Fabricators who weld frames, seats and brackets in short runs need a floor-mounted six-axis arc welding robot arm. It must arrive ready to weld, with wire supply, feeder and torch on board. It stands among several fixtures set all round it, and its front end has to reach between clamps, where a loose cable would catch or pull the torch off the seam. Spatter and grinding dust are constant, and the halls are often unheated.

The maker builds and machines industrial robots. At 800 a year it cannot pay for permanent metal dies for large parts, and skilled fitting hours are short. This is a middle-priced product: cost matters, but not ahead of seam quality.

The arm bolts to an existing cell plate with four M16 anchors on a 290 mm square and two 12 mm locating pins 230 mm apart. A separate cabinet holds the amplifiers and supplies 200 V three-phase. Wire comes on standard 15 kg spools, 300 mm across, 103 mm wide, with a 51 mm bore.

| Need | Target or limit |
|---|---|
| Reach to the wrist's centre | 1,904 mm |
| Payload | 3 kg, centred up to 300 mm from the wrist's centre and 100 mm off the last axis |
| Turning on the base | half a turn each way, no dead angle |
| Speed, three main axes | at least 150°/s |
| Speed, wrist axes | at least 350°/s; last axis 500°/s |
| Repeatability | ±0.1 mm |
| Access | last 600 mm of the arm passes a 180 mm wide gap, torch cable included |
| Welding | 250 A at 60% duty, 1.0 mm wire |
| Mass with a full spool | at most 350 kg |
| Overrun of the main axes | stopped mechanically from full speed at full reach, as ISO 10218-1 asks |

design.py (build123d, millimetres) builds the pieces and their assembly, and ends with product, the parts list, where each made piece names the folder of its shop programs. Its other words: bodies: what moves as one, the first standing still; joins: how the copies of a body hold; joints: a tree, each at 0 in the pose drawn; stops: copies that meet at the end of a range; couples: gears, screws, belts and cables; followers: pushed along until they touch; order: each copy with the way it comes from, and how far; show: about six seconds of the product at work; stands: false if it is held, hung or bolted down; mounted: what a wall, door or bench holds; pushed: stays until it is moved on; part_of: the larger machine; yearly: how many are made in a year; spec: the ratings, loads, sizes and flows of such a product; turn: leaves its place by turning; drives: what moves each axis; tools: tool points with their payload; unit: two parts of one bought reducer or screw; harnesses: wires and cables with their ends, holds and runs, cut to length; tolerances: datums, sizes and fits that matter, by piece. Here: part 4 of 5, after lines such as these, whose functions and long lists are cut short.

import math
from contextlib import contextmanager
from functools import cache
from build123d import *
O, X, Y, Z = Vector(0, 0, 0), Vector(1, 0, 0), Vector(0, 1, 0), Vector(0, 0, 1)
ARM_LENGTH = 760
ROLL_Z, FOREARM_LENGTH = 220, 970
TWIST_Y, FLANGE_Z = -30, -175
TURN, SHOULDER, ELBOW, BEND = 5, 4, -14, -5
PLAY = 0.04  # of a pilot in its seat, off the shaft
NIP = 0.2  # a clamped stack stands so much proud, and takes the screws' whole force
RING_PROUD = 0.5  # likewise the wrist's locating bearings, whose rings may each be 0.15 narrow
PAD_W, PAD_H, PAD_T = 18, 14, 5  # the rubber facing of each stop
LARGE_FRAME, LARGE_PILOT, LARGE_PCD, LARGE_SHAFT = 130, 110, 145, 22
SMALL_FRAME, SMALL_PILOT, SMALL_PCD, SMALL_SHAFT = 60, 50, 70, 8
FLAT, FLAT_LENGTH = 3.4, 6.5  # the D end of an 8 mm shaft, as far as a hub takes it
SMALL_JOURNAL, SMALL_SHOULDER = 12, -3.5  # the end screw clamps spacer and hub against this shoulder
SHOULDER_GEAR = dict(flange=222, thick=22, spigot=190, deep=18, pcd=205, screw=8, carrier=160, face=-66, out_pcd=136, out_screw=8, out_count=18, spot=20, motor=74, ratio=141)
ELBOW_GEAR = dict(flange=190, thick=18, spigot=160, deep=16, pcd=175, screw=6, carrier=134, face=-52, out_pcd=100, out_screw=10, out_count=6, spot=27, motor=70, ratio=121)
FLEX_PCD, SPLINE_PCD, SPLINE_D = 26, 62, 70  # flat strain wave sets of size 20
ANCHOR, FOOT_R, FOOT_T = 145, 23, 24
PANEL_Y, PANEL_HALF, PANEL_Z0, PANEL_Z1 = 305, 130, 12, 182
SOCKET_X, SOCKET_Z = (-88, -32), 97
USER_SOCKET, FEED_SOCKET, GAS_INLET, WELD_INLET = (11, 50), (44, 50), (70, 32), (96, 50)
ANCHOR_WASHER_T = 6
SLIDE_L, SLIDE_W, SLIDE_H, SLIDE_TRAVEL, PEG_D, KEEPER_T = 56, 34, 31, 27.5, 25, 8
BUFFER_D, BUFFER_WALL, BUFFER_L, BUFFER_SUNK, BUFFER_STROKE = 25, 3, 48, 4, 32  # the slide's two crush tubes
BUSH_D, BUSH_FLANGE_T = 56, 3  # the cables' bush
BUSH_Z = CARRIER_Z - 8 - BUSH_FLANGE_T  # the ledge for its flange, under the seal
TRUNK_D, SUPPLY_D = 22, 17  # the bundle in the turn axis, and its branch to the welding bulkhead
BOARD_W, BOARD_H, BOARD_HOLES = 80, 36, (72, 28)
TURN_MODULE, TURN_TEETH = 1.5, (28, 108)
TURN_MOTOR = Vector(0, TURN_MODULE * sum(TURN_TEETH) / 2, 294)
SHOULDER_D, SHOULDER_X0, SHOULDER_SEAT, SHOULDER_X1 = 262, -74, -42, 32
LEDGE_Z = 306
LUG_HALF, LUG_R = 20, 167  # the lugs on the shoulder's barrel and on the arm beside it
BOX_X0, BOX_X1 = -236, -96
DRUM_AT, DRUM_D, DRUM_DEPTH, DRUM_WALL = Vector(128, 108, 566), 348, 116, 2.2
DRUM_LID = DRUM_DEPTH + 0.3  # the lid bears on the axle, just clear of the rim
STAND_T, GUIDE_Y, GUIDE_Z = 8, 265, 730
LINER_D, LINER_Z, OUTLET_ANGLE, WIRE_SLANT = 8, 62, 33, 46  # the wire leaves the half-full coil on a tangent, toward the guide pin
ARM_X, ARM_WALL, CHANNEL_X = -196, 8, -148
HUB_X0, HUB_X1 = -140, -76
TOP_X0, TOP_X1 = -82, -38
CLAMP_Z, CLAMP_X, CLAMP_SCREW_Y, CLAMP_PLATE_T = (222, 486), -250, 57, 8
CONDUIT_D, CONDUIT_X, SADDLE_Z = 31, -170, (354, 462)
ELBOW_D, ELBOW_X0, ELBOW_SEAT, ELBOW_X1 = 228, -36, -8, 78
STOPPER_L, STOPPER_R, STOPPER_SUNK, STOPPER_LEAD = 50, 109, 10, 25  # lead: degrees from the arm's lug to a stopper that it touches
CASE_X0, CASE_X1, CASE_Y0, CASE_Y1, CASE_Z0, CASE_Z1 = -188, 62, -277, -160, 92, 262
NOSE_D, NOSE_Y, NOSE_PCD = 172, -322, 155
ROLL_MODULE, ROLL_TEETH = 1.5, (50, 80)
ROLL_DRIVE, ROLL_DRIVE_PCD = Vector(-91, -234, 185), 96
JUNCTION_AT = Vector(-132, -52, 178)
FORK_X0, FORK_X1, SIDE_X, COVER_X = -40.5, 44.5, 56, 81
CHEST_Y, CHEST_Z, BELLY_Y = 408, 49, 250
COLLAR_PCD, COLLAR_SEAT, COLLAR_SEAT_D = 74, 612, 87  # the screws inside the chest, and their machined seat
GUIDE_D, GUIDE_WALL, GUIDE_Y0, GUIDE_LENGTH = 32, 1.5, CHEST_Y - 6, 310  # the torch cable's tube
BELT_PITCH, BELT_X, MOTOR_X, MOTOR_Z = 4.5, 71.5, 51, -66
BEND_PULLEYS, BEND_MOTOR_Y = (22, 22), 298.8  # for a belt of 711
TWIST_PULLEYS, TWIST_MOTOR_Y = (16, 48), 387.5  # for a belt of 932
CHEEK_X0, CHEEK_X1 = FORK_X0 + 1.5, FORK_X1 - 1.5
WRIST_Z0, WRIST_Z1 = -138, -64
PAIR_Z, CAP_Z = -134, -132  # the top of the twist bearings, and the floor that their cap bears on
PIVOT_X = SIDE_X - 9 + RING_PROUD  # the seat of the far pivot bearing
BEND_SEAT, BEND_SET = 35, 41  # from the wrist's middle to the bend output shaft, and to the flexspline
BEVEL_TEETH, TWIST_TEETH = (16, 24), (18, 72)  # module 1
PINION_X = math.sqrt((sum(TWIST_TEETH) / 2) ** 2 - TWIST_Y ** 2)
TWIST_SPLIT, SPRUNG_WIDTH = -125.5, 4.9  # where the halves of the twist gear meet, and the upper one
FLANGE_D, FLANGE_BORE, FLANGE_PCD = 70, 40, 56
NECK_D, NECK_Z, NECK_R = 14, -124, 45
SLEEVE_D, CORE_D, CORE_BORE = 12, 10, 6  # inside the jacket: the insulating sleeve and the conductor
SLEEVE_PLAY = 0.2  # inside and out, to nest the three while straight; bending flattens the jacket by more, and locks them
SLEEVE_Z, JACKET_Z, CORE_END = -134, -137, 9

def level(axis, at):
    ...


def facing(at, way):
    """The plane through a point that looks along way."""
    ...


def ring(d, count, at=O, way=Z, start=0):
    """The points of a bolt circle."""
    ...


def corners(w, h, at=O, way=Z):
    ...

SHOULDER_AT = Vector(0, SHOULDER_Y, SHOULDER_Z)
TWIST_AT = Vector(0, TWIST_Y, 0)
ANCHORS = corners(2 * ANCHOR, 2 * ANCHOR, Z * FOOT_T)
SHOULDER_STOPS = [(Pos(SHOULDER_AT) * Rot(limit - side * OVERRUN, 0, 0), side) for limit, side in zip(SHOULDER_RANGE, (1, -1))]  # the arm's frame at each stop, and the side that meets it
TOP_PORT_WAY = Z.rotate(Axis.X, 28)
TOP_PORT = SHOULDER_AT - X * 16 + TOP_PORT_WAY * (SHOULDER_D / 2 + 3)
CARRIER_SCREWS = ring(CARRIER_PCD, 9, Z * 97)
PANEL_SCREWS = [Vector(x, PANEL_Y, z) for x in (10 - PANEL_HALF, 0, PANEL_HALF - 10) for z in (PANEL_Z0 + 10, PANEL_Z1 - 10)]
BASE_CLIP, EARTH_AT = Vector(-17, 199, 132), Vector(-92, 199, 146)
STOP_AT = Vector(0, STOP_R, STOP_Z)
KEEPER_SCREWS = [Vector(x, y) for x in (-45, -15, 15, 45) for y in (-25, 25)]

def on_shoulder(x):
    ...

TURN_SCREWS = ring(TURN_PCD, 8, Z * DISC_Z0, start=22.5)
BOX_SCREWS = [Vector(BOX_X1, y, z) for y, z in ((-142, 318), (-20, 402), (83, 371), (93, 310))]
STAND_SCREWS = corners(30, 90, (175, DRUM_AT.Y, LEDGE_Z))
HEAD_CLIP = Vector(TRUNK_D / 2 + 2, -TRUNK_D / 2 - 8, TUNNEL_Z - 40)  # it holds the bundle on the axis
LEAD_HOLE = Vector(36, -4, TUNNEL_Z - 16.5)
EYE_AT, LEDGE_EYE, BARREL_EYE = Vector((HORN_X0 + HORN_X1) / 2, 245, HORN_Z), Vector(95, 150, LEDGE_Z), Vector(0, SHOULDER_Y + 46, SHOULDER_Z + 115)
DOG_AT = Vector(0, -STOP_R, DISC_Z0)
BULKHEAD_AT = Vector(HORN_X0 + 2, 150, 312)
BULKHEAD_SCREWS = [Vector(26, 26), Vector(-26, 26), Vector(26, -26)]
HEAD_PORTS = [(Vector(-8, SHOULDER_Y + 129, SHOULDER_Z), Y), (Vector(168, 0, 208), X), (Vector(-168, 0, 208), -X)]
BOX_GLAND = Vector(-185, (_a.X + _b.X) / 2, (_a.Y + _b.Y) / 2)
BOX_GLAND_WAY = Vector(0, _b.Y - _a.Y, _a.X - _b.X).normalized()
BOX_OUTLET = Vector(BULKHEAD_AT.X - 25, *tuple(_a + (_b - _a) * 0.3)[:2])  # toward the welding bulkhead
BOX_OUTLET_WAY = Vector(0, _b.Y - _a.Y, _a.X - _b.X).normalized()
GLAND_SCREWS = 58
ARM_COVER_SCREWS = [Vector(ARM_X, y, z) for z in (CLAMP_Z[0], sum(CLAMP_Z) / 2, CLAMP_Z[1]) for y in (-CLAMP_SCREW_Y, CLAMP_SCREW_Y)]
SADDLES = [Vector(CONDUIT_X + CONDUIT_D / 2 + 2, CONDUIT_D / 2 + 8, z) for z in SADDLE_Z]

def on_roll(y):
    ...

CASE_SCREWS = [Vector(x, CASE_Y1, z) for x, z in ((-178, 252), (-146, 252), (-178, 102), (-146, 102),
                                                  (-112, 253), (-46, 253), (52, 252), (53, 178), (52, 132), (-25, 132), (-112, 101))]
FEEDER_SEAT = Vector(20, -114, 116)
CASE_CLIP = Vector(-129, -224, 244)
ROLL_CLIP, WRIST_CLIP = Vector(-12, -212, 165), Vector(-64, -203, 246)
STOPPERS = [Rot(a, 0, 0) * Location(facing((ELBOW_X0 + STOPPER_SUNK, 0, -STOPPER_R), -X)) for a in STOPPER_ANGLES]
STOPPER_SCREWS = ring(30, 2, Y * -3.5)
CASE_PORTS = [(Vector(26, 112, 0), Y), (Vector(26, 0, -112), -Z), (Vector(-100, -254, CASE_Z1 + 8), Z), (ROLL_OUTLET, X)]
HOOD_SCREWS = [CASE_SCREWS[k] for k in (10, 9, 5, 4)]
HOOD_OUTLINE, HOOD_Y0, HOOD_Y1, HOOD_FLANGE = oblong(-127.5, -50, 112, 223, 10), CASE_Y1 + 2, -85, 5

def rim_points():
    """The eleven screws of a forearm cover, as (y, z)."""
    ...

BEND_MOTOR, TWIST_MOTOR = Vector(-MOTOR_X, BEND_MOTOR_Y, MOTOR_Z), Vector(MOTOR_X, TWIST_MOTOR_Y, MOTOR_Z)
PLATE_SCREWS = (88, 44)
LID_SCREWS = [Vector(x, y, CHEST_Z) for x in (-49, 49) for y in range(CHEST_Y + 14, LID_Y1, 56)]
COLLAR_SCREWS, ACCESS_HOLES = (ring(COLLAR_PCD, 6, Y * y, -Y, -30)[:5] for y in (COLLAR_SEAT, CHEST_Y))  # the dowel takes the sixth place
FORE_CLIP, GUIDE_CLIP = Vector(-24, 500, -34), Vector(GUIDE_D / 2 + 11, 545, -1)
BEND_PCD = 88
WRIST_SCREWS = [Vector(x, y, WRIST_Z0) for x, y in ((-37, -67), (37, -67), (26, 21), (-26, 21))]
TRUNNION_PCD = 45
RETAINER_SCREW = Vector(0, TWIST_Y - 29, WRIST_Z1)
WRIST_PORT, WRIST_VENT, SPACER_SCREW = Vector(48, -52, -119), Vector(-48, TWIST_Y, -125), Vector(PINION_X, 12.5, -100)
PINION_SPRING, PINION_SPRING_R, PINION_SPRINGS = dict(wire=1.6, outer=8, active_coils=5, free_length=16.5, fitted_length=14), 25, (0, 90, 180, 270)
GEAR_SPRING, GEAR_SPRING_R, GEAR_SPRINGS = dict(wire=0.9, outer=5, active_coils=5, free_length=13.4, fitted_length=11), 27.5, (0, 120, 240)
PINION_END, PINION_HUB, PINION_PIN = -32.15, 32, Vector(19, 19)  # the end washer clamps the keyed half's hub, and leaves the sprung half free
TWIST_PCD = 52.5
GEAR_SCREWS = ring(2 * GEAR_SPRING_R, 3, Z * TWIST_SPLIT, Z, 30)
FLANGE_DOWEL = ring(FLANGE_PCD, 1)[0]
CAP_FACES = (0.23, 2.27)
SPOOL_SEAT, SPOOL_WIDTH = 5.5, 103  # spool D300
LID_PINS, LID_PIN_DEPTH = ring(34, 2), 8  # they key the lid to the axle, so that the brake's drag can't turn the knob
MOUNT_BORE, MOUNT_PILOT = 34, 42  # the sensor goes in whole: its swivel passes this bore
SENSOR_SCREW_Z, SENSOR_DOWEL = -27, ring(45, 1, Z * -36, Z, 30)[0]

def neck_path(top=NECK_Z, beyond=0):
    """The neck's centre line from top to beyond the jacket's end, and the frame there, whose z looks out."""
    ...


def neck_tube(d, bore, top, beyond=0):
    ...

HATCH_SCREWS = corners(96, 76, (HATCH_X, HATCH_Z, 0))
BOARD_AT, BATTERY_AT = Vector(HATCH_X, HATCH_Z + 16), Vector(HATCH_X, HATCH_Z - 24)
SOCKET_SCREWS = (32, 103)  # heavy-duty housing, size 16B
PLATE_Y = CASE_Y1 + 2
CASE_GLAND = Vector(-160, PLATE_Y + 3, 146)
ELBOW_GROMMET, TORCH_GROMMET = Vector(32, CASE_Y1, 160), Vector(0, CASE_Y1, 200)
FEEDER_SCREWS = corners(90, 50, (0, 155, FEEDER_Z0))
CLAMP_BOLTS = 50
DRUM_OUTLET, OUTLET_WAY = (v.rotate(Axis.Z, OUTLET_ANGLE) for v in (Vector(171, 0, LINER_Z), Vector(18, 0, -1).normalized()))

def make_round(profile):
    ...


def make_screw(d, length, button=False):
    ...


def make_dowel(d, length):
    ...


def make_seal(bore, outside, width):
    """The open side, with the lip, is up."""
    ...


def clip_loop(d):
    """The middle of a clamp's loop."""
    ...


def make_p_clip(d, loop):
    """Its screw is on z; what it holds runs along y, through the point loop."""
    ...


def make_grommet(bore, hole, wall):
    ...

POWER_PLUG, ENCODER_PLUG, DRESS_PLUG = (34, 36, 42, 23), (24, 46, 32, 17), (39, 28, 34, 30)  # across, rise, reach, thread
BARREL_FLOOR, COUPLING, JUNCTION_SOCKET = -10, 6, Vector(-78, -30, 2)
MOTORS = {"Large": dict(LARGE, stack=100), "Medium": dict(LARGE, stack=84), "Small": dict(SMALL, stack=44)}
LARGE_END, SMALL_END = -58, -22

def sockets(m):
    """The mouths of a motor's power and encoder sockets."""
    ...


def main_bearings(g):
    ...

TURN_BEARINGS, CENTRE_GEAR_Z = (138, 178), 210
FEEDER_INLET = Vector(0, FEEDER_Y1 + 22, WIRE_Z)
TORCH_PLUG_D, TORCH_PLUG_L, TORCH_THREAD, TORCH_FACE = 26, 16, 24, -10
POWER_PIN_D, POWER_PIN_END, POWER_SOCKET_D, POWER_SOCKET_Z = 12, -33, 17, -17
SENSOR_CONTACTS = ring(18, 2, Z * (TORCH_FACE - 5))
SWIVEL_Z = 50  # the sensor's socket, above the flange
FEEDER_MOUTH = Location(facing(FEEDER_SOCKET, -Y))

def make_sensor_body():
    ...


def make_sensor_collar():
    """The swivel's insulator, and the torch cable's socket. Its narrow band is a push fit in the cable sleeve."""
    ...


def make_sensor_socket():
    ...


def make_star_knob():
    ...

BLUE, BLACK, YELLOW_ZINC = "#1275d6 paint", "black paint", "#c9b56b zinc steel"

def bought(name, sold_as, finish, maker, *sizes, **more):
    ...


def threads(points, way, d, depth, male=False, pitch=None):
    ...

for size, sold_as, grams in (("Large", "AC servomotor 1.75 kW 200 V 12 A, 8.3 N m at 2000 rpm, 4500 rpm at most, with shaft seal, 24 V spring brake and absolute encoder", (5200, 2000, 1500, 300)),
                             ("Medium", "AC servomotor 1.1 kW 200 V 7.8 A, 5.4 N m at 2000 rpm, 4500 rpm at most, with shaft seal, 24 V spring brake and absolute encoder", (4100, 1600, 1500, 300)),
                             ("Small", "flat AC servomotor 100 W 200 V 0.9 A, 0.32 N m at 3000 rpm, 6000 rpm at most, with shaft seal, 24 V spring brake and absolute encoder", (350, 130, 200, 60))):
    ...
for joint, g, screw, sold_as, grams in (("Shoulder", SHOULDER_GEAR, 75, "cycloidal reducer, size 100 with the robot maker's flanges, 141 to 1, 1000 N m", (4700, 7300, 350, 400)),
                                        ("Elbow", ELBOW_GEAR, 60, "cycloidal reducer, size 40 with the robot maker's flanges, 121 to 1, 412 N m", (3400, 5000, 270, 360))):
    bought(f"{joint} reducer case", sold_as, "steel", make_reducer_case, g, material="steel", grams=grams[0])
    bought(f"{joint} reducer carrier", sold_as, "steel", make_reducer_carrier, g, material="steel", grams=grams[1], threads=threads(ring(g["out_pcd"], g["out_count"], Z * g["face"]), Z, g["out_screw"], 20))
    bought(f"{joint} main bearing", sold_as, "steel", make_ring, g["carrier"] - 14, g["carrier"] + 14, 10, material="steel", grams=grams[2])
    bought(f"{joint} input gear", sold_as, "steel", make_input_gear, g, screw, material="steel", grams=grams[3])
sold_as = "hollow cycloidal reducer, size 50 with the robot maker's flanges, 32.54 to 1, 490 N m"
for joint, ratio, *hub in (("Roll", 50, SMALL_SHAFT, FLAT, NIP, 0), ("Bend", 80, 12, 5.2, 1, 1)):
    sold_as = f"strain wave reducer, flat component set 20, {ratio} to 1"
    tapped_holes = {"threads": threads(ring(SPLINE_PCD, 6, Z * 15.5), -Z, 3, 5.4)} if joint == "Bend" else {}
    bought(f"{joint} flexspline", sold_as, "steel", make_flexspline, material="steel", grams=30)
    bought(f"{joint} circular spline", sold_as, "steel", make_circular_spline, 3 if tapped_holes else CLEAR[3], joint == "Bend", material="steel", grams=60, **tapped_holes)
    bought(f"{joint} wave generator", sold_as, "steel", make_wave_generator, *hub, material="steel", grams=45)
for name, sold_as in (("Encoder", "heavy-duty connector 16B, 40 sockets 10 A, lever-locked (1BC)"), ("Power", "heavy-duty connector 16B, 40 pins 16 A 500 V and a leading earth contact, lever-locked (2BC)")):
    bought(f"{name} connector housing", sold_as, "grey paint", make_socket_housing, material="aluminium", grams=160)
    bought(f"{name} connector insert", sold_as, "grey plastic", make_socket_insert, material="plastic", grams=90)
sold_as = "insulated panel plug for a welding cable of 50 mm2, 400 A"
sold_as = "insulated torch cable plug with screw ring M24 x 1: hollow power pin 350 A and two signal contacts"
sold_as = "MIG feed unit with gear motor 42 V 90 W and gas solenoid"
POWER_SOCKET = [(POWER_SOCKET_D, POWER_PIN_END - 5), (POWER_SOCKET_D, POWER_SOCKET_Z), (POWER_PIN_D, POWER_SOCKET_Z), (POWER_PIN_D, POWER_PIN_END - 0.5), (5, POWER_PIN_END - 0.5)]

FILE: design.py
bought("Neck sleeve", "PTFE insulating sleeve 11.8 x 10.2", "white plastic", neck_tube, SLEEVE_D - SLEEVE_PLAY, CORE_D + SLEEVE_PLAY, SLEEVE_Z, material="PTFE", grams=12, flexible=True)
bought("Star knob", "star knob 40 with stud M8x16", "black plastic", make_star_knob, material="PA6", grams=30, threads=threads([O], -Z, 8, 16, True))
sold_as = "torch shock sensor with endless swivel, insulated conductor and keyed neck seat, 350 A"
bought("Sensor body", sold_as, "aluminium", make_sensor_body, material="aluminium", grams=280)
bought("Sensor boot", sold_as, "black rubber", make_round, [(44, -46), (57, -46), (66, -56, 14), (67, -63), (44, -63)], material="rubber", grams=30)
bought("Sensor ball", sold_as, "aluminium", make_round, [(5, -66), (44, -66), (44, -63), (67, -63), (66, -85, 33), (30, -98), (5, -98)], material="aluminium", grams=330)
bought("Sensor spigot", sold_as, "black plastic", make_round, [(19, -98), (31, -98), (31, -109), (24, -109), (24, NECK_Z), (19, NECK_Z)], material="PPS-GF40", grams=13, threads=threads([Z * -109], -Z, 24, 15, True, 1.5))
bought("Sensor socket", sold_as, "brass", make_sensor_socket, material="brass", grams=38)
bought("Sensor swivel", sold_as, "brass", make_round, [*((d, SWIVEL_Z + z) for d, z in POWER_SOCKET), (5, -60), (20, -60), (20, -56), (16, -56), (16, SWIVEL_Z + POWER_PIN_END - 5)], material="brass", grams=140)
bought("Sensor collar", sold_as, "black plastic", make_sensor_collar, material="PPS-GF40", grams=45, threads=threads([Z * SWIVEL_Z], -Z, TORCH_THREAD, 0.5 - TORCH_FACE, pitch=1))


# ---------------------------------------------------------------- the links' frames, and the order of assembly

BASE = Location()
HEAD = Rot(0, 0, TURN)
ARM = HEAD * Pos(SHOULDER_AT) * Rot(SHOULDER, 0, 0)
CASE = ARM * Pos(0, 0, ARM_LENGTH) * Rot(-ELBOW, 0, 0)
FORE = CASE * Pos(0, -FOREARM_LENGTH, ROLL_Z)
WRIST = FORE * Rot(-BEND, 0, 0)
TWIST = WRIST * Pos(TWIST_AT)
TOOL = TWIST * Pos(0, 0, FLANGE_Z)
FLIP = Rot(180, 0, 0)
PLACES, BODIES, JOINS, BENCHES = {}, {"base": []}, [], [[]]


def on(frame, at, way, turn=0):
    return frame * Location(facing(at, way)) * Rot(0, 0, turn)


def point(frame, *at):
    return [round(v, 3) for v in (frame * Pos(Vector(*at))).position]


def heading(frame, way):
    return [round(v, 6) for v in (frame * Pos(way)).position - frame.position]


def place(piece, body, where):
    PLACES.setdefault(piece, []).append(where)
    BODIES.setdefault(body, []).append(f"{piece}-{len(PLACES[piece])}")
    return BODIES[body][-1]


def step(copies, frame, *moves):
    """The moves lead from the copies' place outward."""
    way = {"path": [heading(frame, m) for m in moves]} if len(moves) > 1 else {"from": heading(frame, moves[0].normalized()), "travel": round(moves[0].length)}
    BENCHES[-1].append({"put": copies, **way})
    return copies


def put(piece, body, where, *moves):
    return step([place(piece, body, where)], where, *moves)[0]

@contextmanager
def bench(name, frame, *moves):
    """A group that is built aside and then fitted."""
    BENCHES.append([])
    yield
    steps = BENCHES.pop()
    BENCHES[-1].append({"group": name, "steps": steps})
    step(["@" + name], frame, *moves)


def screws(d, length, body, frame, points, way, finish="blackened steel", button=False, then=(), **more):
    """But for the earth screw, each is set with threadlocker, which also seals its hole"""
    name = f"{'Painted ' if finish == BLUE else ''}{'button' if button else 'cap'} screw".capitalize() + f" M{d}x{length}"
    bought(name, f"{'ISO7380' if button else 'ISO4762'} M{d}x{length}", finish, make_screw, d, length, button, **more)
    return step([place(name, body, on(frame, v, way)) for v in points], frame, way * (length + (18 if then else 150)), *then)


def shifted(points, by):
    return [v + by for v in points]


def press(a, b):
    JOINS.append([a, b, "press"])


def washers(piece, body, frame, points, way):
    step([place(piece, body, on(frame, v, way)) for v in points], frame, way * 30)


def dowels(length, body, frame, points, way, seat):
    """Pins of 4, pressed in until their inner ends stand at the points."""
    name = bought(f"Dowel pin 4x{length}", f"ISO2338 4x{length}", "steel", make_dowel, 4, length)
    for pin in step([place(name, body, on(frame, v, way)) for v in points], frame, way * (length + 20)):
        press(pin, seat)


def pad(body, where, seat):
    JOINS.append([put("Stop pad", body, where, Z * 20), seat, "glue"])
    return JOINS[-1][0]


def gear_springs(piece, spring, radius, angles, body, frame, way):
    step([place(piece, body, on(frame * Rot(0, 0, angle), (-spring["fitted_length"] / 2, radius, 0), X)) for angle in angles], frame, way * 30)


def grommet(name, bore, hole, wall, body, where):
    bought(name, f"rubber grommet {bore} in {hole}, for a wall of {wall}", "black rubber", make_grommet, bore, hole, wall, material="rubber", grams=round((hole ** 2 - bore ** 2) * (wall + 6) / 1000))
    return put(name, body, where, Z * 25)


BEARINGS = {"688": (8, 16, 5, 4), "6902": (15, 28, 7, 16), "6905": (25, 42, 9, 42), "6906": (30, 47, 9, 50), "6811": (55, 72, 9, 82), "6812": (60, 78, 10, 104), "71812": (60, 78, 10, 100), "11016": (110, 140, 16, 620)}
BEARING_KINDS = {"71812": ("Angular contact bearing", "one of a matched pair, back to back, preloaded"), "11016": ("Crossed roller bearing", "sealed")}


def bearing(code, where, move, inner, outer):
    """inner: that ring's body and the shaft that it is pressed on. outer: the other ring's body."""
    bore, outside, width, grams = BEARINGS[code]
    kind, form = BEARING_KINDS.get(code, ("Ball bearing", "sealed"))
    middle, copies = bore + (outside - bore) * 0.45, []
    race = lambda gap: [(middle + gap, width), (middle + gap, 0.7 * width + gap / 2), (middle + 1.6 + gap, width / 2), (middle + gap, 0.3 * width - gap / 2), (middle + gap, 0)]
    for side, profile, body in (("inner", [(bore, 0), (bore, width), *race(0)], inner[0]), ("outer", [(outside, 0), (outside, width), *race(0.1)], outer)):
        name = bought(f"{kind} {code} {side} ring", f"{kind.lower()} {code}, {bore} x {outside} x {width}, {form}", "steel", make_round, profile, material="bearing steel", grams=grams / 2)
        copies.append(place(name, body, where))
    press(copies[0], inner[1])
    step(copies, where, move)


def seal(sizes, body, where, move, seat):
    text = " x ".join(map(str, sizes))
    name = bought(f"Shaft seal {text}", f"rotary shaft seal {text}, NBR", "black rubber", make_seal, *sizes, material="rubber NBR", grams=round(sizes[1] / 4))
    press(put(name, body, where, move), seat)


def motor(size, body, rotor, where, turn=0):
    fixed = [place(f"{size} motor {part}", body, where) for part in ("stator", "brake", "encoder")]
    FITTED_MOTORS[rotor.split()[0]] = (MOTORS[size], where, *step([*fixed, place(f"{size} motor rotor", rotor, where * Rot(0, 0, turn))], where, Z * 120))


def shaft_end(body, where):
    """The washer and central screw that hold a pulley or wave generator."""
    put("Shaft washer", body, where, Z * 60)
    screws(4, 8, body, where, [Z], Z, button=True)


def clip(name, d, body, where):
    piece = bought(f"Cable clip {d}", f"cushioned harness loop clamp {d}, for a screw M5", "zinc steel", make_p_clip, d, clip_loop(d), material="steel", grams=round(4 + d / 2))
    copy = put(piece, body, where, Z * 150)
    HOLDS[name] = {"by": copy, "after": copy, "at": point(where, clip_loop(d)), "along": heading(where, Y)}
    screws(5, 10, body, where, [Z * 2.5], Z)


def plugs(ports, body, frame, piece="Grease plug"):
    for at, way in ports:
        put(piece, body, on(frame, at + way, way), Z * 40)


def torch_plug(body, where, *moves):
    parts = [place("Torch cable plug", body, where), place("Torch plug power pin", body, where), *(place("Torch plug signal pin", body, where * Pos(v)) for v in SENSOR_CONTACTS)]
    step(parts, where, Z * (3 - POWER_PIN_END), *moves)


def angled_plug(name, piece, sizes, body, where):
    ANGLED_PLUGS[name] = (put(piece, body, where, Z * 8, X * 120), where * Pos(BARREL_FLOOR if sizes is DRESS_PLUG else sizes[2], 0, sizes[1]))


FITTED_MOTORS, HOLDS, ANGLED_PLUGS = {}, {}, {}

# The flanges round each grease room, the forearm's covers and lid, and the casing's rear plates are set in liquid gasket
# Axis 1
put("Pedestal", "base", BASE, Z * 50)
press(put("Cable bush", "base", Pos(0, 0, BUSH_Z), Z * 60), "Pedestal-1")
seal((45, 62, 8), "base", Pos(0, 0, BUSH_Z + BUSH_FLANGE_T), Z * 40, "Pedestal-1")
SLIDE = Pos(STOP_AT - Z * SLIDE_H)
with bench("turn stop", BASE, Z * 60):
    put("Stop slide", "stop slide", SLIDE, Z * 30)
    press(put("Stop peg", "stop slide", SLIDE, Z * 30), "Stop slide-1")
    BUFFERS = {side: put("Stop buffer", "stop slide", on(SLIDE, (side * (SLIDE_L / 2 - BUFFER_SUNK), 0, SLIDE_H / 2), X * side), Z * 20) for side in (-1, 1)}
    JOINS += [[copy, "Stop slide-1", "glue"] for copy in BUFFERS.values()]
put("Stop keeper", "base", Pos(STOP_AT), Z * 50)
screws(8, 25, "base", Pos(STOP_AT), shifted(KEEPER_SCREWS, Z * KEEPER_T), Z, BLUE, button=True)
with bench("head", BASE, Z * 150):
    put("Turning head", "head", HEAD, Z * 50)
    press(put("Cable tube", "head", HEAD * Pos(0, 0, 100), Z * -100), "Turning head-1")
    with bench("turn reducer", HEAD, Z * -150):
        step([place("Turn reducer case", "head", HEAD), place("Turn reducer carrier", "base", BASE), place("Turn reducer sleeve", "centre gear", HEAD),
              *(place("Turn main bearing", "head", HEAD * Pos(0, 0, z)) for z in TURN_BEARINGS)], HEAD, Z * 50)
        put("Centre gear", "centre gear", HEAD * Pos(0, 0, CENTRE_GEAR_Z), Z * 40)
        screws(5, 25, "centre gear", HEAD, ring(70, 6, Z * (CENTRE_GEAR_Z + 16)), Z)
    screws(10, 80, "head", HEAD, shifted(TURN_SCREWS, Z * -56), -Z, BLUE)
    DOG = screws(16, 25, "head", HEAD, [DOG_AT], -Z, BLUE)[0]  # its head is the turn stop's dog
screws(10, 35, "base", BASE, CARRIER_SCREWS, -Z)
TURN_SEAT = on(HEAD, TURN_MOTOR, Z)
with bench("turn motor", TURN_SEAT, Z * 400):
    motor("Large", "head", "turn rotor", TURN_SEAT, 180 / TURN_TEETH[0])
    put("Turn input gear", "turn rotor", TURN_SEAT * Pos(0, 0, -86) * Rot(0, 0, 180 / TURN_TEETH[0]), Z * -80)
    put("End washer", "turn rotor", TURN_SEAT * Pos(0, 0, -89), Z * -20)
    screws(6, 45, "turn rotor", TURN_SEAT, [Z * -89], -Z)
screws(8, 30, "head", TURN_SEAT, ring(LARGE_PCD, 4, Z * 12, Z, 45), Z)


# Axes 2 and 3
def fit_reducer(joint, g, seat, case, carrier):
    step([place(f"{joint} reducer case", case, seat), place(f"{joint} reducer carrier", carrier, seat),
          *(place(f"{joint} main bearing", case, seat * Pos(0, 0, z)) for z in main_bearings(g))], seat, Z * -100)
    screws(g["screw"], 5 * round((g["thick"] + 17) / 5), case, seat, ring(g["pcd"], 16, Z * -g["thick"]), -Z)


def fit_main_motor(joint, size, g, seat, body, screw):
    flange, rotor = seat * Pos(0, 0, g["motor"]), f"{joint.lower()} rotor"
    with bench(f"{joint.lower()} motor", seat, Z * 240):
        motor(size, body, rotor, flange)
        put(f"{joint} input gear", rotor, seat, Z * -80)
        screws(6, screw, rotor, flange, [Z * (LARGE_END + 13 - screw)], -Z)
    screws(8, 30, body, flange, ring(LARGE_PCD, 4, Z * 12, Z, 45), Z)


SHOULDER_FRAME, ELBOW_FRAME = on(HEAD, on_shoulder(SHOULDER_SEAT), X), on(CASE, X * ELBOW_SEAT, X, 180)
fit_reducer("Shoulder", SHOULDER_GEAR, SHOULDER_FRAME, "head", "lower arm")
PLACES["Shoulder reducer carrier"] = [on(ARM, X * SHOULDER_SEAT, X)]
fit_main_motor("Shoulder", "Large", SHOULDER_GEAR, SHOULDER_FRAME, "head", 75)
plugs([*HEAD_PORTS, (TOP_PORT, TOP_PORT_WAY)], "head", HEAD)
put("Eye bolt", "head", on(HEAD, EYE_AT, Z), Z * 60)
put("Eye bolt", "head", on(HEAD, LEDGE_EYE, Z, 90), Z * 60)
for frame, side in SHOULDER_STOPS:
    for r in (LUG_R - 0.5 * PAD_W, LUG_R - 1.5 * PAD_W - 1):
        pad("head", on(HEAD * frame, (BOX_X1 + PAD_H / 2, side * (LUG_HALF + PAD_T), r), Y * -side, 90), "Turning head-1")
put("Lower arm", "lower arm", ARM, X * -80)
HUB_SCREWS = ring(SHOULDER_GEAR["out_pcd"], SHOULDER_GEAR["out_count"], X * HUB_X0, X)
washers("Shoulder washer", "lower arm", ARM, HUB_SCREWS, -X)
screws(8, 50, "lower arm", ARM, shifted(HUB_SCREWS, X * -1.6), -X, BLUE)
with bench("casing", CASE, X * 200):
    put("Elbow casing", "casing", CASE, Z * 50)
    fit_reducer("Elbow", ELBOW_GEAR, ELBOW_FRAME, "casing", "lower arm")
    PLACES["Elbow reducer carrier"] = [on(ARM, (ELBOW_SEAT, 0, ARM_LENGTH), X)]
    for stopper, way in zip(STOPPERS, (X, -X)):
        copy = put("Elbow stopper", "casing", CASE * stopper, Z * 40)
        screws(4, 16, "casing", CASE * stopper, shifted(STOPPER_SCREWS, Z * 8), Z)
        pad("casing", on(CASE * stopper, way * STOPPER_L / 2 + Z * (STOPPER_SUNK + 2 + PAD_H / 2), way), copy)
TOP_SCREWS = ring(ELBOW_GEAR["out_pcd"], ELBOW_GEAR["out_count"], (TOP_X0, 0, ARM_LENGTH), X)
washers("Elbow washer", "lower arm", ARM, TOP_SCREWS, -X)  # at 40 kN a screw they put 100 MPa on the casting, and the joint holds 1800 N m
screws(10, 45, "lower arm", ARM, shifted(TOP_SCREWS, X * -4), -X, BLUE)
fit_main_motor("Elbow", "Medium", ELBOW_GEAR, ELBOW_FRAME, "casing", 60)
plugs(CASE_PORTS, "casing", CASE)


# Axis 4
def meshing(toward, teeth):
    """How far a pinion is turned to mesh with a wheel whose first tooth lies on +x; toward: from wheel to pinion."""
    line = math.degrees(math.atan2(toward[1], toward[0]))
    return math.remainder(line + 180 + (line * teeth[1] + 180) / teeth[0], 360 / teeth[0])


NOSE, DRIVE = on(CASE, on_roll(NOSE_Y), -Y), on(CASE, ROLL_DRIVE, Y)
PINION = DRIVE * Rot(0, 0, -meshing((ROLL_DRIVE.X, ROLL_DRIVE.Z - ROLL_Z), ROLL_TEETH))
seal((70, 82, 6), "casing", NOSE * Pos(0, 0, -82), Z * 120, "Elbow casing-1")
with bench("roll shaft", NOSE, Z * 130):
    put("Roll shaft", "forearm", NOSE, Z * 50)
    dowels(12, "forearm", NOSE, [(0, -COLLAR_PCD / 2, 13)], Z, "Roll shaft-1")
    bearing("11016", NOSE * Pos(0, 0, -18), Z * -100, ("forearm", "Roll shaft-1"), "casing")
    put("Roll collar", "forearm", NOSE * Pos(0, 0, -23), Z * -90)
    screws(4, 12, "forearm", NOSE, ring(101, 6, Z * -23), -Z)
    put("Roll gear", "forearm", NOSE * Pos(0, 0, -70), Z * -50)
    screws(4, 20, "forearm", NOSE, ring(81, 4, Z * -70), -Z)
with bench("roll bearing flange", NOSE, Z * 50):
    put("Roll bearing flange", "casing", NOSE, Z * 40)
    seal((130, 142, 7), "casing", NOSE * Pos(0, 0, 13) * FLIP, Z * -30, "Roll bearing flange-1")
screws(4, 20, "casing", NOSE, ring(NOSE_PCD, 8, Z * 8.5, Z, 22.5), Z)
ROLL_MOTOR = DRIVE * Pos(0, 0, 54) * Rot(0, 0, 180)
with bench("roll drive", DRIVE, Z * 130):
    put("Roll drive housing", "casing", DRIVE, Z * 50)
    with bench("pinion shaft", DRIVE, Z * 90):
        put("Pinion shaft", "roll pinion", PINION, Z * 50)
        bearing("6906", DRIVE * Pos(0, 0, 2), Z * -60, ("roll pinion", "Pinion shaft-1"), "casing")
    bearing("6905", DRIVE * Pos(0, 0, -13), Z * -60, ("roll pinion", "Pinion shaft-1"), "casing")
    put("Pinion key", "roll pinion", on(PINION, (6.5, 0, -23), X), Z * 60)
    press(put("Keyed pinion half", "roll pinion", PINION * Pos(0, 0, -18) * FLIP, Z * 30), "Pinion shaft-1")
    press(put("Spring pin", "roll pinion", on(PINION, PINION_PIN - Z * 18, -Z), Z * 32), "Keyed pinion half-1")
    gear_springs("Pinion spring", PINION_SPRING, PINION_SPRING_R, PINION_SPRINGS, "roll pinion", PINION * Pos(0, 0, -25), -Z)
    put("Sprung pinion half", "roll pinion", PINION * Pos(0, 0, -32), Z * -30)
    put("End washer", "roll pinion", PINION * Pos(0, 0, PINION_END - 3), Z * -20)
    screws(6, 16, "roll pinion", PINION, [Z * (PINION_END - 3)], -Z, button=True)
    put("Roll flexspline", "roll pinion", PINION * Pos(0, 0, 23), Z * 40)
    screws(4, 10, "roll pinion", PINION, ring(FLEX_PCD, 6, Z * 26), Z)
    put("Roll circular spline", "casing", DRIVE * Pos(0, 0, 23), Z * 40)
    screws(3, 12, "casing", DRIVE, ring(SPLINE_PCD, 6, Z * 38.5), Z)
screws(5, 20, "casing", DRIVE, ring(ROLL_DRIVE_PCD, 4, Z * 8, Z, 22.5), Z)
with bench("roll motor", DRIVE, Z * 100):
    put("Roll motor adapter", "casing", DRIVE, Z * 30)
    seal((SMALL_JOURNAL, 22, 7), "casing", DRIVE * Pos(0, 0, 50) * FLIP, Z * -30, "Roll motor adapter-1")
    motor("Small", "casing", "roll rotor", ROLL_MOTOR)
    screws(4, 12, "casing", ROLL_MOTOR, ring(SMALL_PCD, 4, Z * 6, Z, 45), Z)
    put("Motor spacer", "roll rotor", ROLL_MOTOR * Pos(0, 0, SMALL_SHOULDER) * FLIP, Z * 30)
    put("Roll wave generator", "roll rotor", ROLL_MOTOR * Pos(0, 0, -31), Z * -30)
    shaft_end("roll rotor", ROLL_MOTOR * Pos(0, 0, SMALL_END - NIP) * FLIP)
screws(4, 16, "casing", DRIVE, ring(78, 4, Z * 54), Z)
put("Forearm", "forearm", FORE, Y * -60)
step([place("Collar washer", "forearm", on(FORE, v, -Y)) for v in COLLAR_SCREWS], FORE, Y * -40, Z * 120)  # at 9 kN a screw they put 115 MPa on the casting
screws(6, 30, "forearm", FORE, shifted(COLLAR_SCREWS, Y * -1.6), -Y, then=[Z * 120])
plugs([(v + Y, -Y) for v in ACCESS_HOLES], "forearm", FORE, "Access plug")

# Axis 5, in the near prong
# Wrist body, bend output shaft and flexspline are a marked set. They are first screwed together, with a 16 plug in the small bearing's seat,
# and their three dowel holes are drilled and reamed in one pass; then they are parted and washed.
with bench("wrist", WRIST, Y * -130):
    put("Wrist body", "wrist", WRIST, Z * 50)
    put("Wrist grease plug", "wrist", on(WRIST, WRIST_PORT, X), Z * 20)
    put("Wrist vent plug", "wrist", on(WRIST, WRIST_VENT, -X), Z * 20)
    seal((45, 55, 6), "wrist", TWIST * Pos(0, 0, -110) * FLIP, Z * 50, "Wrist body-1")
NEAR, NEAR_WRIST, FAR_WRIST = on(FORE, O, -X), on(WRIST, O, -X), on(WRIST, O, X)
with bench("bend output", NEAR, Z * 40):
    put("Bend output shaft", "wrist", NEAR_WRIST, Z * 40)
    bearing("6812", NEAR * Pos(0, 0, -FORK_X0), Z * 30, ("wrist", "Bend output shaft-1"), "forearm")
put("Bend flexspline", "wrist", NEAR_WRIST * Pos(0, 0, BEND_SET), Z * 40)
dowels(16, "wrist", NEAR_WRIST, ring(FLEX_PCD, 3, Z * (BEND_SET - 13), Z, 30), Z, "Bend output shaft-1")
screws(4, 20, "wrist", NEAR_WRIST, ring(FLEX_PCD, 6, Z * (BEND_SET + 3)), Z)
with bench("bend input", NEAR, Z * 50):
    put("Bend input housing", "forearm", NEAR, Z * 40)
    bearing("6902", NEAR * Pos(0, 0, 57.5), Z * -30, ("bend input", "Bend input shaft-1"), "forearm")
    put("Bend input shaft", "bend input", NEAR, Z * -40)
    press(put("Bend wave generator", "bend input", NEAR * Pos(0, 0, BEND_SET), Z * -40), "Bend input shaft-1")
    bearing("688", NEAR * Pos(0, 0, BEND_SET - 2.5), Z * -30, ("bend input", "Bend input shaft-1"), "wrist")  # it slides through the flexspline's hub into the output shaft, and lies half in each
    put("Bend circular spline", "forearm", NEAR * Pos(0, 0, BEND_SET), Z * -40)
    screws(3, 10, "forearm", NEAR, ring(SPLINE_PCD, 6, Z * 61), Z)
screws(4, 12, "forearm", NEAR, ring(BEND_PCD, 4, Z * 61, Z, 45), Z)

# Axis 6, in the wrist and the far prong
BEVEL_TURN = meshing((PINION_X, -TWIST_Y), TWIST_TEETH)
TWIST_SHAFT = WRIST * Pos(PINION_X, 0, 0) * Rot(0, 0, BEVEL_TURN)
put("Bevel wheel", "twist pinion", TWIST_SHAFT * FLIP, Z * -6, X * 50)
with bench("twist pinion", WRIST, Z * -150):
    put("Twist pinion", "twist pinion", TWIST_SHAFT, Z * 50)
    bearing("688", TWIST_SHAFT * Pos(0, 0, -119), Z * 130, ("twist pinion", "Twist pinion-1"), "wrist")
    put("Pinion spacer", "wrist", TWIST_SHAFT, Z * 130)
    bearing("688", TWIST_SHAFT * Pos(0, 0, -28), Z * 40, ("twist pinion", "Twist pinion-1"), "wrist")
    put("Bevel spacer", "twist pinion", TWIST_SHAFT * Pos(0, 0, -23), Z * 30)
put("Dog point screw", "wrist", on(WRIST, SPACER_SCREW - Y * 0.25, Y), Z * 30)
put("Set screw M3", "twist pinion", on(TWIST_SHAFT, (FLAT + 3, 0, -13), X), Z * 30)
put("Twist bearing cap", "wrist", TWIST * Pos(0, 0, (PAIR_Z + CAP_Z - sum(CAP_FACES)) / 2), Z * -30)
with bench("twist output", TWIST, Z * -60):
    put("Twist housing", "wrist", TWIST, Z * 50)
    for z in (PAIR_Z - 20, PAIR_Z - 10):
        bearing("71812", TWIST * Pos(0, 0, z), Z * 40, ("flange", "Tool flange-1"), "wrist")
    seal((70, 82, 6), "wrist", TWIST * Pos(0, 0, -163), Z * -30, "Twist housing-1")
    with bench("tool flange", TWIST, Z * -80):
        put("Tool flange", "flange", TWIST, Z * -80)
        dowels(20, "flange", TOOL, [FLANGE_DOWEL + Z * 6], -Z, "Tool flange-1")
    put("Twist gear", "flange", TWIST, Z * 50)
    screws(4, 16, "flange", TWIST, ring(TWIST_PCD, 6, Z * TWIST_SPLIT), Z)
    gear_springs("Gear spring", GEAR_SPRING, GEAR_SPRING_R, GEAR_SPRINGS, "flange", TWIST * Pos(0, 0, TWIST_SPLIT), Z)
    put("Sprung gear half", "flange", TWIST * Pos(0, 0, TWIST_SPLIT + SPRUNG_WIDTH) * FLIP, Z * -40)
    step([place("Shoulder screw", "flange", TWIST * Pos(v)) for v in GEAR_SCREWS], TWIST, Z * 40)
screws(4, 20, "wrist", WRIST, shifted(WRIST_SCREWS, Z * -11.5), -Z)
BEVEL_INPUT = FAR_WRIST * Rot(0, 0, (180 + BEVEL_TURN * BEVEL_TEETH[1]) / BEVEL_TEETH[0])
with bench("twist input", FAR_WRIST, Z * 50):
    put("Twist input housing", "wrist", FAR_WRIST, Z * 40)
    bearing("6811", FAR_WRIST * Pos(0, 0, PIVOT_X), Z * -30, ("wrist", "Twist input housing-1"), "forearm")
    put("Trunnion spacer", "wrist", FAR_WRIST * Pos(0, 0, CHEEK_X1), Z * -30)
    bearing("688", FAR_WRIST * Pos(0, 0, 52), Z * -30, ("twist input", "Bevel pinion-1"), "wrist")
    put("Bearing spacer", "twist input", FAR_WRIST * Pos(0, 0, 57), Z * 30)
    bearing("688", FAR_WRIST * Pos(0, 0, 61), Z * 30, ("twist input", "Bevel pinion-1"), "wrist")
    put("Bevel pinion", "twist input", BEVEL_INPUT * Pos(0, 0, PINION_X), Z * -50)
screws(4, 25, "wrist", FAR_WRIST, ring(TRUNNION_PCD, 4, Z * 59, Z, 45), Z)
PIVOT_CAP = on(FORE, X * (SIDE_X + RING_PROUD), X)
put("Trunnion cap", "forearm", PIVOT_CAP, Z * 30)
screws(4, 12, "forearm", PIVOT_CAP, ring(BEND_PCD, 4, Z * 4, Z, 45), Z)
put("Pulley shim", "twist input", BEVEL_INPUT * Pos(0, 0, 66), Z * 20)

# The wrist motors and belts
for joint, at, way, counts, driven in (("bend", BEND_MOTOR, -X, BEND_PULLEYS, NEAR), ("twist", TWIST_MOTOR, X, TWIST_PULLEYS, BEVEL_INPUT)):
    plate, flange = on(FORE, at, way), on(FORE, at, -way, 90)
    shaft = flange * FLIP * Pos(0, 0, -MOTOR_X)
    with bench(f"{joint} motor", plate, Z * 120):
        put("Motor plate", "forearm", plate, Z * 30)
        motor("Small", "forearm", f"{joint} rotor", flange)
        screws(4, 10, "forearm", flange, ring(SMALL_PCD, 4, Z * 6, Z, 45), Z)
    screws(4, 12, "forearm", plate, corners(*PLATE_SCREWS, Z * 4), Z)
    if joint == "twist":
        put("Flywheel", "twist rotor", shaft * Pos(0, 0, BELT_X - 14), Z * 40)
        put("Set screw M4", "twist rotor", on(shaft, (20, 0, BELT_X - 9.5), X), Z * 80)
    else:
        put("Motor spacer", "bend rotor", flange * Pos(0, 0, SMALL_SHOULDER) * FLIP, Z * 30)
    for count, body, where in zip(counts, (f"{joint} rotor", f"{joint} input"), (shaft, driven)):
        put(f"Pulley {count} teeth", body, where, Z * 30)
        shaft_end(body, where * Pos(0, 0, 73 + NIP))
    BENCHES[-1].append({"put": [place(f"{joint.capitalize()} belt", "forearm", FORE * Pos(way * BELT_X))], "in_place": "wound"})  # an endless belt, slipped over its pulleys

# The harnesses are drawn in while all is open. Cable box, casing cover, gland plate and their glands come strung on the arm's, and are screwed down after its clips
grommet("Head grommet", 14, 20, 12, "head", on(HEAD, LEAD_HOLE, X))
clip("base", TRUNK_D, "base", on(BASE, BASE_CLIP, Y, -90))
clip("head", TRUNK_D, "head", on(HEAD, HEAD_CLIP, -X, 180))
for name, v in zip(("low saddle", "high saddle"), SADDLES):
    clip(name, CONDUIT_D, "lower arm", on(ARM, v, -X))
clip("casing", 8, "casing", on(CASE, CASE_CLIP, Y, -90))
clip("leads", 8, "casing", on(CASE, ROLL_CLIP, Y))
clip("wrist", 8, "casing", on(CASE, WRIST_CLIP, Y, -90))
clip("forearm", 8, "forearm", on(FORE, FORE_CLIP, Z, 180))
put("Tube clip", "forearm", on(FORE, GUIDE_CLIP, Z), Z * 150)
screws(5, 10, "forearm", FORE, [GUIDE_CLIP + Z * 2.5], Z)
grommet("Chest grommet", GUIDE_D, 50, 7, "forearm", on(FORE, Y * CHEST_Y, -Y))
JOINS.append([put("Guide tube", "forearm", on(FORE, Y * GUIDE_Y0, Y), Z * -320, X * -4, Z * -500), "Tube clip-1", "clamp"])  # in between the wrist's cheeks
LOW_GLAND, HIGH_GLAND = on(HEAD, BOX_GLAND, BOX_GLAND_WAY), on(CASE, CASE_GLAND, Y, 90)
with bench("cable box", HEAD, X * -160):
    put("Cable box", "head", HEAD, X * -160)
    grommet("Box grommet", SUPPLY_D + 1, 25, 5.5, "head", on(HEAD, BOX_OUTLET, BOX_OUTLET_WAY))
    put("Straight gland", "head", LOW_GLAND, Z * 40)
    screws(5, 16, "head", LOW_GLAND, ring(GLAND_SCREWS, 2, Z * 8), Z)
screws(5, 20, "head", HEAD, shifted(BOX_SCREWS, X * -10), -X, BLUE)
REAR = on(CASE, Y * CASE_Y1, Y)
with bench("casing cover", REAR, Z * 90):
    put("Casing cover", "casing", REAR, Z * 90)
    grommet("Cover grommet", 14, 20, 2, "casing", on(CASE, ELBOW_GROMMET + Y * 2, Y))
    grommet("Torch cable grommet", 28, 40, 2, "casing", on(CASE, TORCH_GROMMET + Y * 2, Y))
screws(4, 10, "casing", CASE, shifted(CASE_SCREWS[6:9], Y * 2), Y, BLUE, button=True)
with bench("gland plate", REAR, Z * 60):
    put("Gland plate", "casing", on(CASE, Y * PLATE_Y, Y), Z * 60)
    put("Slanted gland", "casing", HIGH_GLAND, Z * 40)
    put("Gland nut", "casing", HIGH_GLAND * Pos(0, 0, -3), Z * -30)
screws(4, 12, "casing", CASE, shifted(CASE_SCREWS[:4], Y * 5), Y, BLUE)
put("Roll motor hood", "casing", CASE, Y * 72, Z * 190)
screws(4, 16, "casing", CASE, shifted(HOOD_SCREWS, Y * (2 + HOOD_FLANGE)), Y, BLUE)
for joint, body in (("turn", "head"), ("shoulder", "head"), ("elbow", "casing")):  # these plugs go onto their crimped contacts once the leads are through the grommets
    m, where = FITTED_MOTORS[joint][:2]
    for kind, sizes, mouth in zip(("power", "encoder"), (POWER_PLUG, ENCODER_PLUG), sockets(m)):
        angled_plug(f"{joint} {kind}", f"{kind.capitalize()} plug", sizes, body, on(where, mouth, -Y))

# The frame's earth, on a face that is kept free of paint, and the connector panel
screws(5, 8, "base", BASE, [EARTH_AT + Y], Y, "zinc steel")
PANEL, HATCH = Location(level("y", PANEL_Y + 4)), Location(level("y", PANEL_Y + 7))
with bench("panel", PANEL, Z * -60):
    put("Connector panel", "base", PANEL, Z * -30)
    for name, x in zip(("Encoder", "Power"), SOCKET_X):
        where = PANEL * Pos(x, SOCKET_Z)
        step([place(f"{name} connector {part}", "base", where) for part in ("housing", "insert")], where, Z * -40)
        screws(4, 8, "base", where, corners(*SOCKET_SCREWS, Z * -4), -Z, button=True)
    for where in (PANEL * Pos(*USER_SOCKET), PANEL * Pos(*FEED_SOCKET)):
        step([place(f"User connector {part}", "base", where) for part in ("housing", "insert")], where, Z * -40)
        screws(3, 6, "base", where, corners(22, 22, Z * -3), -Z)
    put("Gas coupling", "base", PANEL * Pos(*GAS_INLET), Z * -40)
    step([place(f"Welding inlet {part}", "base", PANEL * Pos(*WELD_INLET)) for part in ("body", "pin")], PANEL, Z * -40)
    put("Gland nut", "base", PANEL * Pos(*WELD_INLET, 8), Z * 30)
screws(5, 12, "base", BASE, shifted(PANEL_SCREWS, Y * 4), Y, BLUE)
with bench("battery plate", HATCH, Z * -60):
    put("Battery plate", "base", HATCH, Z * -30)
    step([place("Standoff", "base", HATCH * Pos(v)) for v in corners(*BOARD_HOLES, BOARD_AT + Z * 3)], HATCH, Z * 20)
    put("Battery board", "base", HATCH * Pos(BOARD_AT + Z * 13), Z * 20)
    screws(3, 6, "base", HATCH, corners(*BOARD_HOLES, BOARD_AT + Z * 14.6), Z)
    put("Battery pack", "base", HATCH * Pos(BATTERY_AT + Z * 3), Z * 40)
    screws(3, 5, "base", HATCH, ring(70, 2, BATTERY_AT + Z * 5), Z)
screws(4, 8, "base", HATCH, HATCH_SCREWS, -Z, BLUE, button=True)

# Covers, and the clamps of the outer conduit
for piece, way in (("Near cover", -X), ("Far cover", X)):
    put(piece, "forearm", FORE, way * 50)
    screws(4, 25, "forearm", FORE, [way * (COVER_X - 6) + Vector(0, y, z) for y, z in rim_points()], way, BLUE)
put("Forearm lid", "forearm", FORE * Pos(0, 0, CHEST_Z), Z * 60)
screws(4, 10, "forearm", FORE, shifted(LID_SCREWS, Z * 2), Z, BLUE, button=True)
put("Arm cover", "lower arm", on(ARM, X * (ARM_X - 2), X), Z * -30)
screws(5, 12, "lower arm", ARM, shifted(ARM_COVER_SCREWS[2:4], X * -2), -X, BLUE, button=True)
for z in CLAMP_Z:
    plate, jaw = on(ARM, (ARM_X - 2, 0, z), -X), ARM * Pos(CLAMP_X, 0, z)
    put("Clamp plate", "lower arm", plate, Z * 30)
    screws(5, 20, "lower arm", plate, ring(2 * CLAMP_SCREW_Y, 2, Z * CLAMP_PLATE_T), Z, button=True)
    put("Clamp body", "lower arm", jaw * Rot(0, 0, -90), Y * -40)

# The welding set
BULKHEAD, DRUM = on(HEAD, BULKHEAD_AT, -X), on(HEAD, DRUM_AT, X)
GUIDE_PIN = on(HEAD, (DRUM_AT.X, GUIDE_Y, GUIDE_Z), X, OUTLET_ANGLE + WIRE_SLANT - 90)
put("Welding bulkhead", "head", BULKHEAD, Z * 60)
screws(5, 16, "head", BULKHEAD, shifted(BULKHEAD_SCREWS, Z * 5), Z)
put("Spool stand", "head", HEAD * Pos(200, DRUM_AT.Y, LEDGE_Z) * Rot(0, 0, 180), Z * 5, X * -200)
screws(8, 25, "head", HEAD, shifted(STAND_SCREWS, Z * STAND_T), Z)  # before the drum covers them
put("Guide pin", "head", GUIDE_PIN, Z * 30)
put("Spool drum", "head", DRUM, Z * 100)
with bench("spool axle", DRUM, Z * 130):
    put("Spool axle", "head", DRUM * Pos(0, 0, DRUM_WALL), Z * 30)
    for v in LID_PINS:
        press(put("Spring pin", "head", DRUM * Pos(v + Z * (DRUM_LID - LID_PIN_DEPTH)), Z * 30), "Spool axle-1")
screws(8, 25, "head", DRUM, ring(34, 3, Z * -STAND_T) + [Vector(GUIDE_Y - DRUM_AT.Y, GUIDE_Z - DRUM_AT.Z, -STAND_T)], -Z)
OUTLET = on(DRUM, DRUM_OUTLET + OUTLET_WAY * 0.05, OUTLET_WAY)
put("Liner coupling", "head", OUTLET, Z * 30)
put("Coupling nut", "head", OUTLET * Pos(0, 0, -DRUM_WALL - 0.7), Z * -20, Y * -100)
put("Wire spool", "head", DRUM * Pos(0, 0, DRUM_WALL + SPOOL_SEAT), Z * 130)
put("Spool brake", "head", DRUM * Pos(0, 0, DRUM_LID - 8), Z * 30)
put("Drum lid", "head", DRUM * Pos(0, 0, DRUM_LID), Z * 30)
put("Star knob", "head", DRUM * Pos(0, 0, DRUM_LID + 3), Z * 30)
put("Junction block", "casing", CASE * Pos(JUNCTION_AT), X * -120)
screws(5, 12, "casing", CASE, corners(38, 44, JUNCTION_AT + X * 3, X), X)
with bench("feeder", CASE, Z * 2, Y * 320):
    put("Feeder bracket", "casing", CASE * Pos(0, 0, FEEDER_SEAT.Z), Z * 30)
    inlet = on(CASE, FEEDER_INLET, -Y)
    step([*(place(f"Feeder {part}", "casing", CASE) for part in ("frame", "hood", "drive")), place("Feeder socket", "casing", CASE * FEEDER_MOUTH),
          place("Feeder inlet", "casing", inlet), place("Feeder knob", "casing", on(inlet, (0, 20, 10), Y))], CASE, Z * 60)
    screws(6, 16, "casing", CASE, shifted(FEEDER_SCREWS, Z * -5), -Z)
screws(8, 20, "casing", CASE, corners(52, 36, FEEDER_SEAT + Z * 5), Z)

put("Dress pack plug", "head", BULKHEAD * Pos(0, 0, 44), Z * 60)
angled_plug("dress pack", "Dress pack elbow", DRESS_PLUG, "casing", on(CASE, JUNCTION_AT + JUNCTION_SOCKET, -Y, -100))
for name, jaw in zip(("low clamp", "high clamp"), (ARM * Pos(CLAMP_X, 0, z) for z in CLAMP_Z)):
    cap = put("Clamp cap", "lower arm", jaw * Rot(0, 0, 90), Y * 40)
    HOLDS[name] = {"by": cap, "after": cap, "at": point(jaw, O), "along": heading(jaw, Z)}
    washers("Clamp washer", "lower arm", jaw, ring(CLAMP_BOLTS, 2, X * -27.2, X), -X)
    screws(6, 80, "lower arm", jaw, ring(CLAMP_BOLTS, 2, X * -28.8, X), -X)
put("Cable sleeve", "wrist", TWIST, Z * -130)
put("Cable retainer", "wrist", TWIST * Pos(0, 0, WRIST_Z1), Y * -80)
screws(4, 10, "wrist", WRIST, [RETAINER_SCREW + Z * 2], Z)
put("Torch adapter", "flange", TOOL, Z * -80)
screws(4, 10, "flange", TOOL, ring(FLANGE_PCD, 4, Z * -3.5, Z, 22.5), -Z)
put("Torch mount", "flange", TOOL, Z * -80)
screws(4, 25, "flange", TOOL, ring(FLANGE_PCD, 4, Z * -19, Z, 67.5), -Z)
dowels(12, "flange", TOOL, [SENSOR_DOWEL + Z * 6], -Z, "Torch mount-1")
with bench("sensor", TOOL, Z * -120):  # it is plugged to the torch cable, whose other end is fed up through the flange to the feeder
    step([*(place(f"Sensor {part}", "flange", TOOL) for part in ("body", "boot", "ball", "spigot", "socket")), *(place(f"Sensor {part}", "wrist", TOOL) for part in ("swivel", "collar"))], TOOL, Z * -60)
    torch_plug("wrist", TOOL * Pos(0, 0, SWIVEL_Z))
press("Sensor collar-1", "Cable sleeve-1")
for way in (X, Y, -X, -Y):
    put("Set screw M4x12", "flange", on(TOOL, way * ((MOUNT_BORE - PLAY) / 2 + 12) + Z * SENSOR_SCREW_Z, way), Z * 30)
torch_plug("casing", CASE * FEEDER_MOUTH, Y * 150)
NOZZLE = TOOL * Location(neck_path()[1])
with bench("neck", TOOL, Z * -160):
    step([place(piece, "flange", TOOL) for piece in ("Torch neck", "Neck jacket")], TOOL, Z * 30)  # they come off the bender as one, with the sleeve between them
    BENCHES[-1].append({"put": [place("Neck sleeve", "flange", TOOL)], "in_place": "threaded"})
    put("Neck nut", "flange", TOOL, Z * 40)
    press(put("Neck bush", "flange", TOOL, Z * 60), "Neck jacket-1")
    press(put("Neck ferrule", "flange", TOOL, Z * 60), "Torch neck-1")
    put("Neck O-ring", "flange", TOOL * Pos(0, 0, -115), Z * 20)
    BENCHES[-1].append({"put": [place("Neck liner", "flange", TOOL)], "in_place": "threaded"})
    press("Neck liner-1", "Torch neck-1")
    press(put("Nozzle seat", "flange", NOZZLE, Z * 50), "Neck jacket-1")
    put("Insulator", "flange", NOZZLE, Z * 40)
    put("Tip holder", "flange", NOZZLE, Z * 30)
    put("Contact tip", "flange", NOZZLE, Z * 30)
    put("Gas nozzle", "flange", NOZZLE, Z * 70)
washers("Anchor washer", "base", BASE, ANCHORS, Z)
bought("Anchor bolt", "floor anchor bolt M16, hexagon socket, class 12.9", "blackened steel", make_screw, 16, FOOT_T + ANCHOR_WASHER_T, material="steel", grams=88, hosted=True, threads=threads([Z * -10], -Z, 16, FOOT_T + ANCHOR_WASHER_T - 10, True))  # its length in the cell's floor plate is left off
for v in ANCHORS:
    put("Anchor bolt", "base", Pos(v + Z * ANCHOR_WASHER_T), Z * 70, X * v.X)


# ---------------------------------------------------------------- wiring
# The controller, with the six servo amplifiers and the stop circuit that cuts them, stands in a cabinet of its own.
#   200 V three-phase from each amplifier, by the power connector and the arm harness: turn 7.1 A (18 peak), shoulder 12 A (25), elbow 6.2 A (16), wrist axes 0.9 A (2.8)
#   Protective earth by the power connector: its leading contact to the pedestal, and one wire to each motor
#   24 V from the brake outputs, by the power connector: 0.5 A for each main axis, 0.3 A for each wrist axis
#   5 V, 0.15 A and a data pair for each encoder, by the encoder connector; each pair's screen has a pin at every plug, and is earthed in the cabinet
#   3.6 V from the battery pack, by the battery board: 20 uA keeps each encoder's count
#   24 V from the stop circuit, by the user connector, the feeder and the torch cable: the shock sensor's contact
#   From the welding source, by the base's panel, the arm harness, the bulkhead and the dress pack: gas, 250 A for 60% of the time (194 A without end), 42 V 2.2 A for the feeder, 24 V for its gas valve
# The two motors in the forearm hang on a harness of their own, which is changed by itself when the roll has worn it.

def way_points(frame, *spots):
    return [point(frame, *v) for v in spots]


def end(on_copy, by, frame, at, out, **more):
    return {"on": on_copy, "by": by, "at": point(frame, at), "out": heading(frame, out), **more}


def inline(plug, body, frame, at, out, mates):
    return {"by": plug, "at": point(frame, at), "out": heading(frame, out), "row": heading(frame, Y), "body": body, "mates": mates}


def hold(frame, at, along, **more):
    return {"at": point(frame, at), "along": heading(frame, along), **more}


BEND_LEADS = {"power": ("Micro-Fit 2x3", Vector(14, 450, -64)), "encoder": ("JST SM 7", Vector(32, 450, -62))}  # that motor lies out of reach, and comes with leads
WRIST_PLUGS = {"wrist power": ("Micro-Fit 2x6", Vector(-168, -192, 204)), "wrist encoder": ("Micro-Fit 2x7", Vector(-152, -192, 204))}  # behind the gland plate
MOTOR_WIRES = {"turn": (16, 7.1, 0.5), "shoulder": (14, 12, 0.5), "elbow": (18, 6.2, 0.5), "roll": (24, 0.9, 0.3), "bend": (24, 0.9, 0.3), "twist": (24, 0.9, 0.3)}  # AWG, amps of a phase and of the brake


def power_wires(joint, a, b):
    """Phases, earth and brake from a to b; each is an end, and the pins that come before this motor's there."""
    gauge, amps, brake = MOTOR_WIRES[joint]
    cores = [(net, f"AWG{gauge} flex PTFE 600 V {colour}", load) for net, colour, load in (("U", "red", amps), ("V", "white", amps), ("W", "blue", amps), ("PE", "green-yellow", 0))]
    cores += [(net, "AWG26 flex PTFE yellow", brake) for net in ("BRAKE+", "BRAKE-")]
    return [[f"{joint.upper()}_{net}", f"{a[0]}.{a[1] + pin}", f"{b[0]}.{b[1] + pin}", *rest] for pin, (net, *rest) in enumerate(cores, 1)]


def encoder_wires(joint, a, battery, b):
    supply = [[f"{joint.upper()}_5V{pole}", f"{a[0]}.{a[1] + pin}", f"{b[0]}.{b[1] + pin}", f"AWG26 flex PTFE {colour}", 0.15] for pin, pole, colour in ((1, "+", "orange"), (2, "-", "black"))]
    return supply + [[net, f"{battery[0]}.{battery[1] + pin}", f"{b[0]}.{b[1] + 2 + pin}", f"AWG26 flex PTFE {colour}", 0.001] for pin, net, colour in ((1, "VBAT", "violet"), (2, "GND", "grey"))]


def data_pair(joint, a, b):
    cores = (("DATA+", "white", 0.01), ("DATA-", "blue", 0.01), ("SCREEN", "screen", 0))
    return {"kind": "1x2x0.14 screened robot cable", "d": 2.9, "from": a[0], "to": b[0], "cores": [[f"{joint.upper()}_{net}", str(a[1] + pin), str(b[1] + 4 + pin), *rest] for pin, (net, *rest) in enumerate(cores, 1)]}
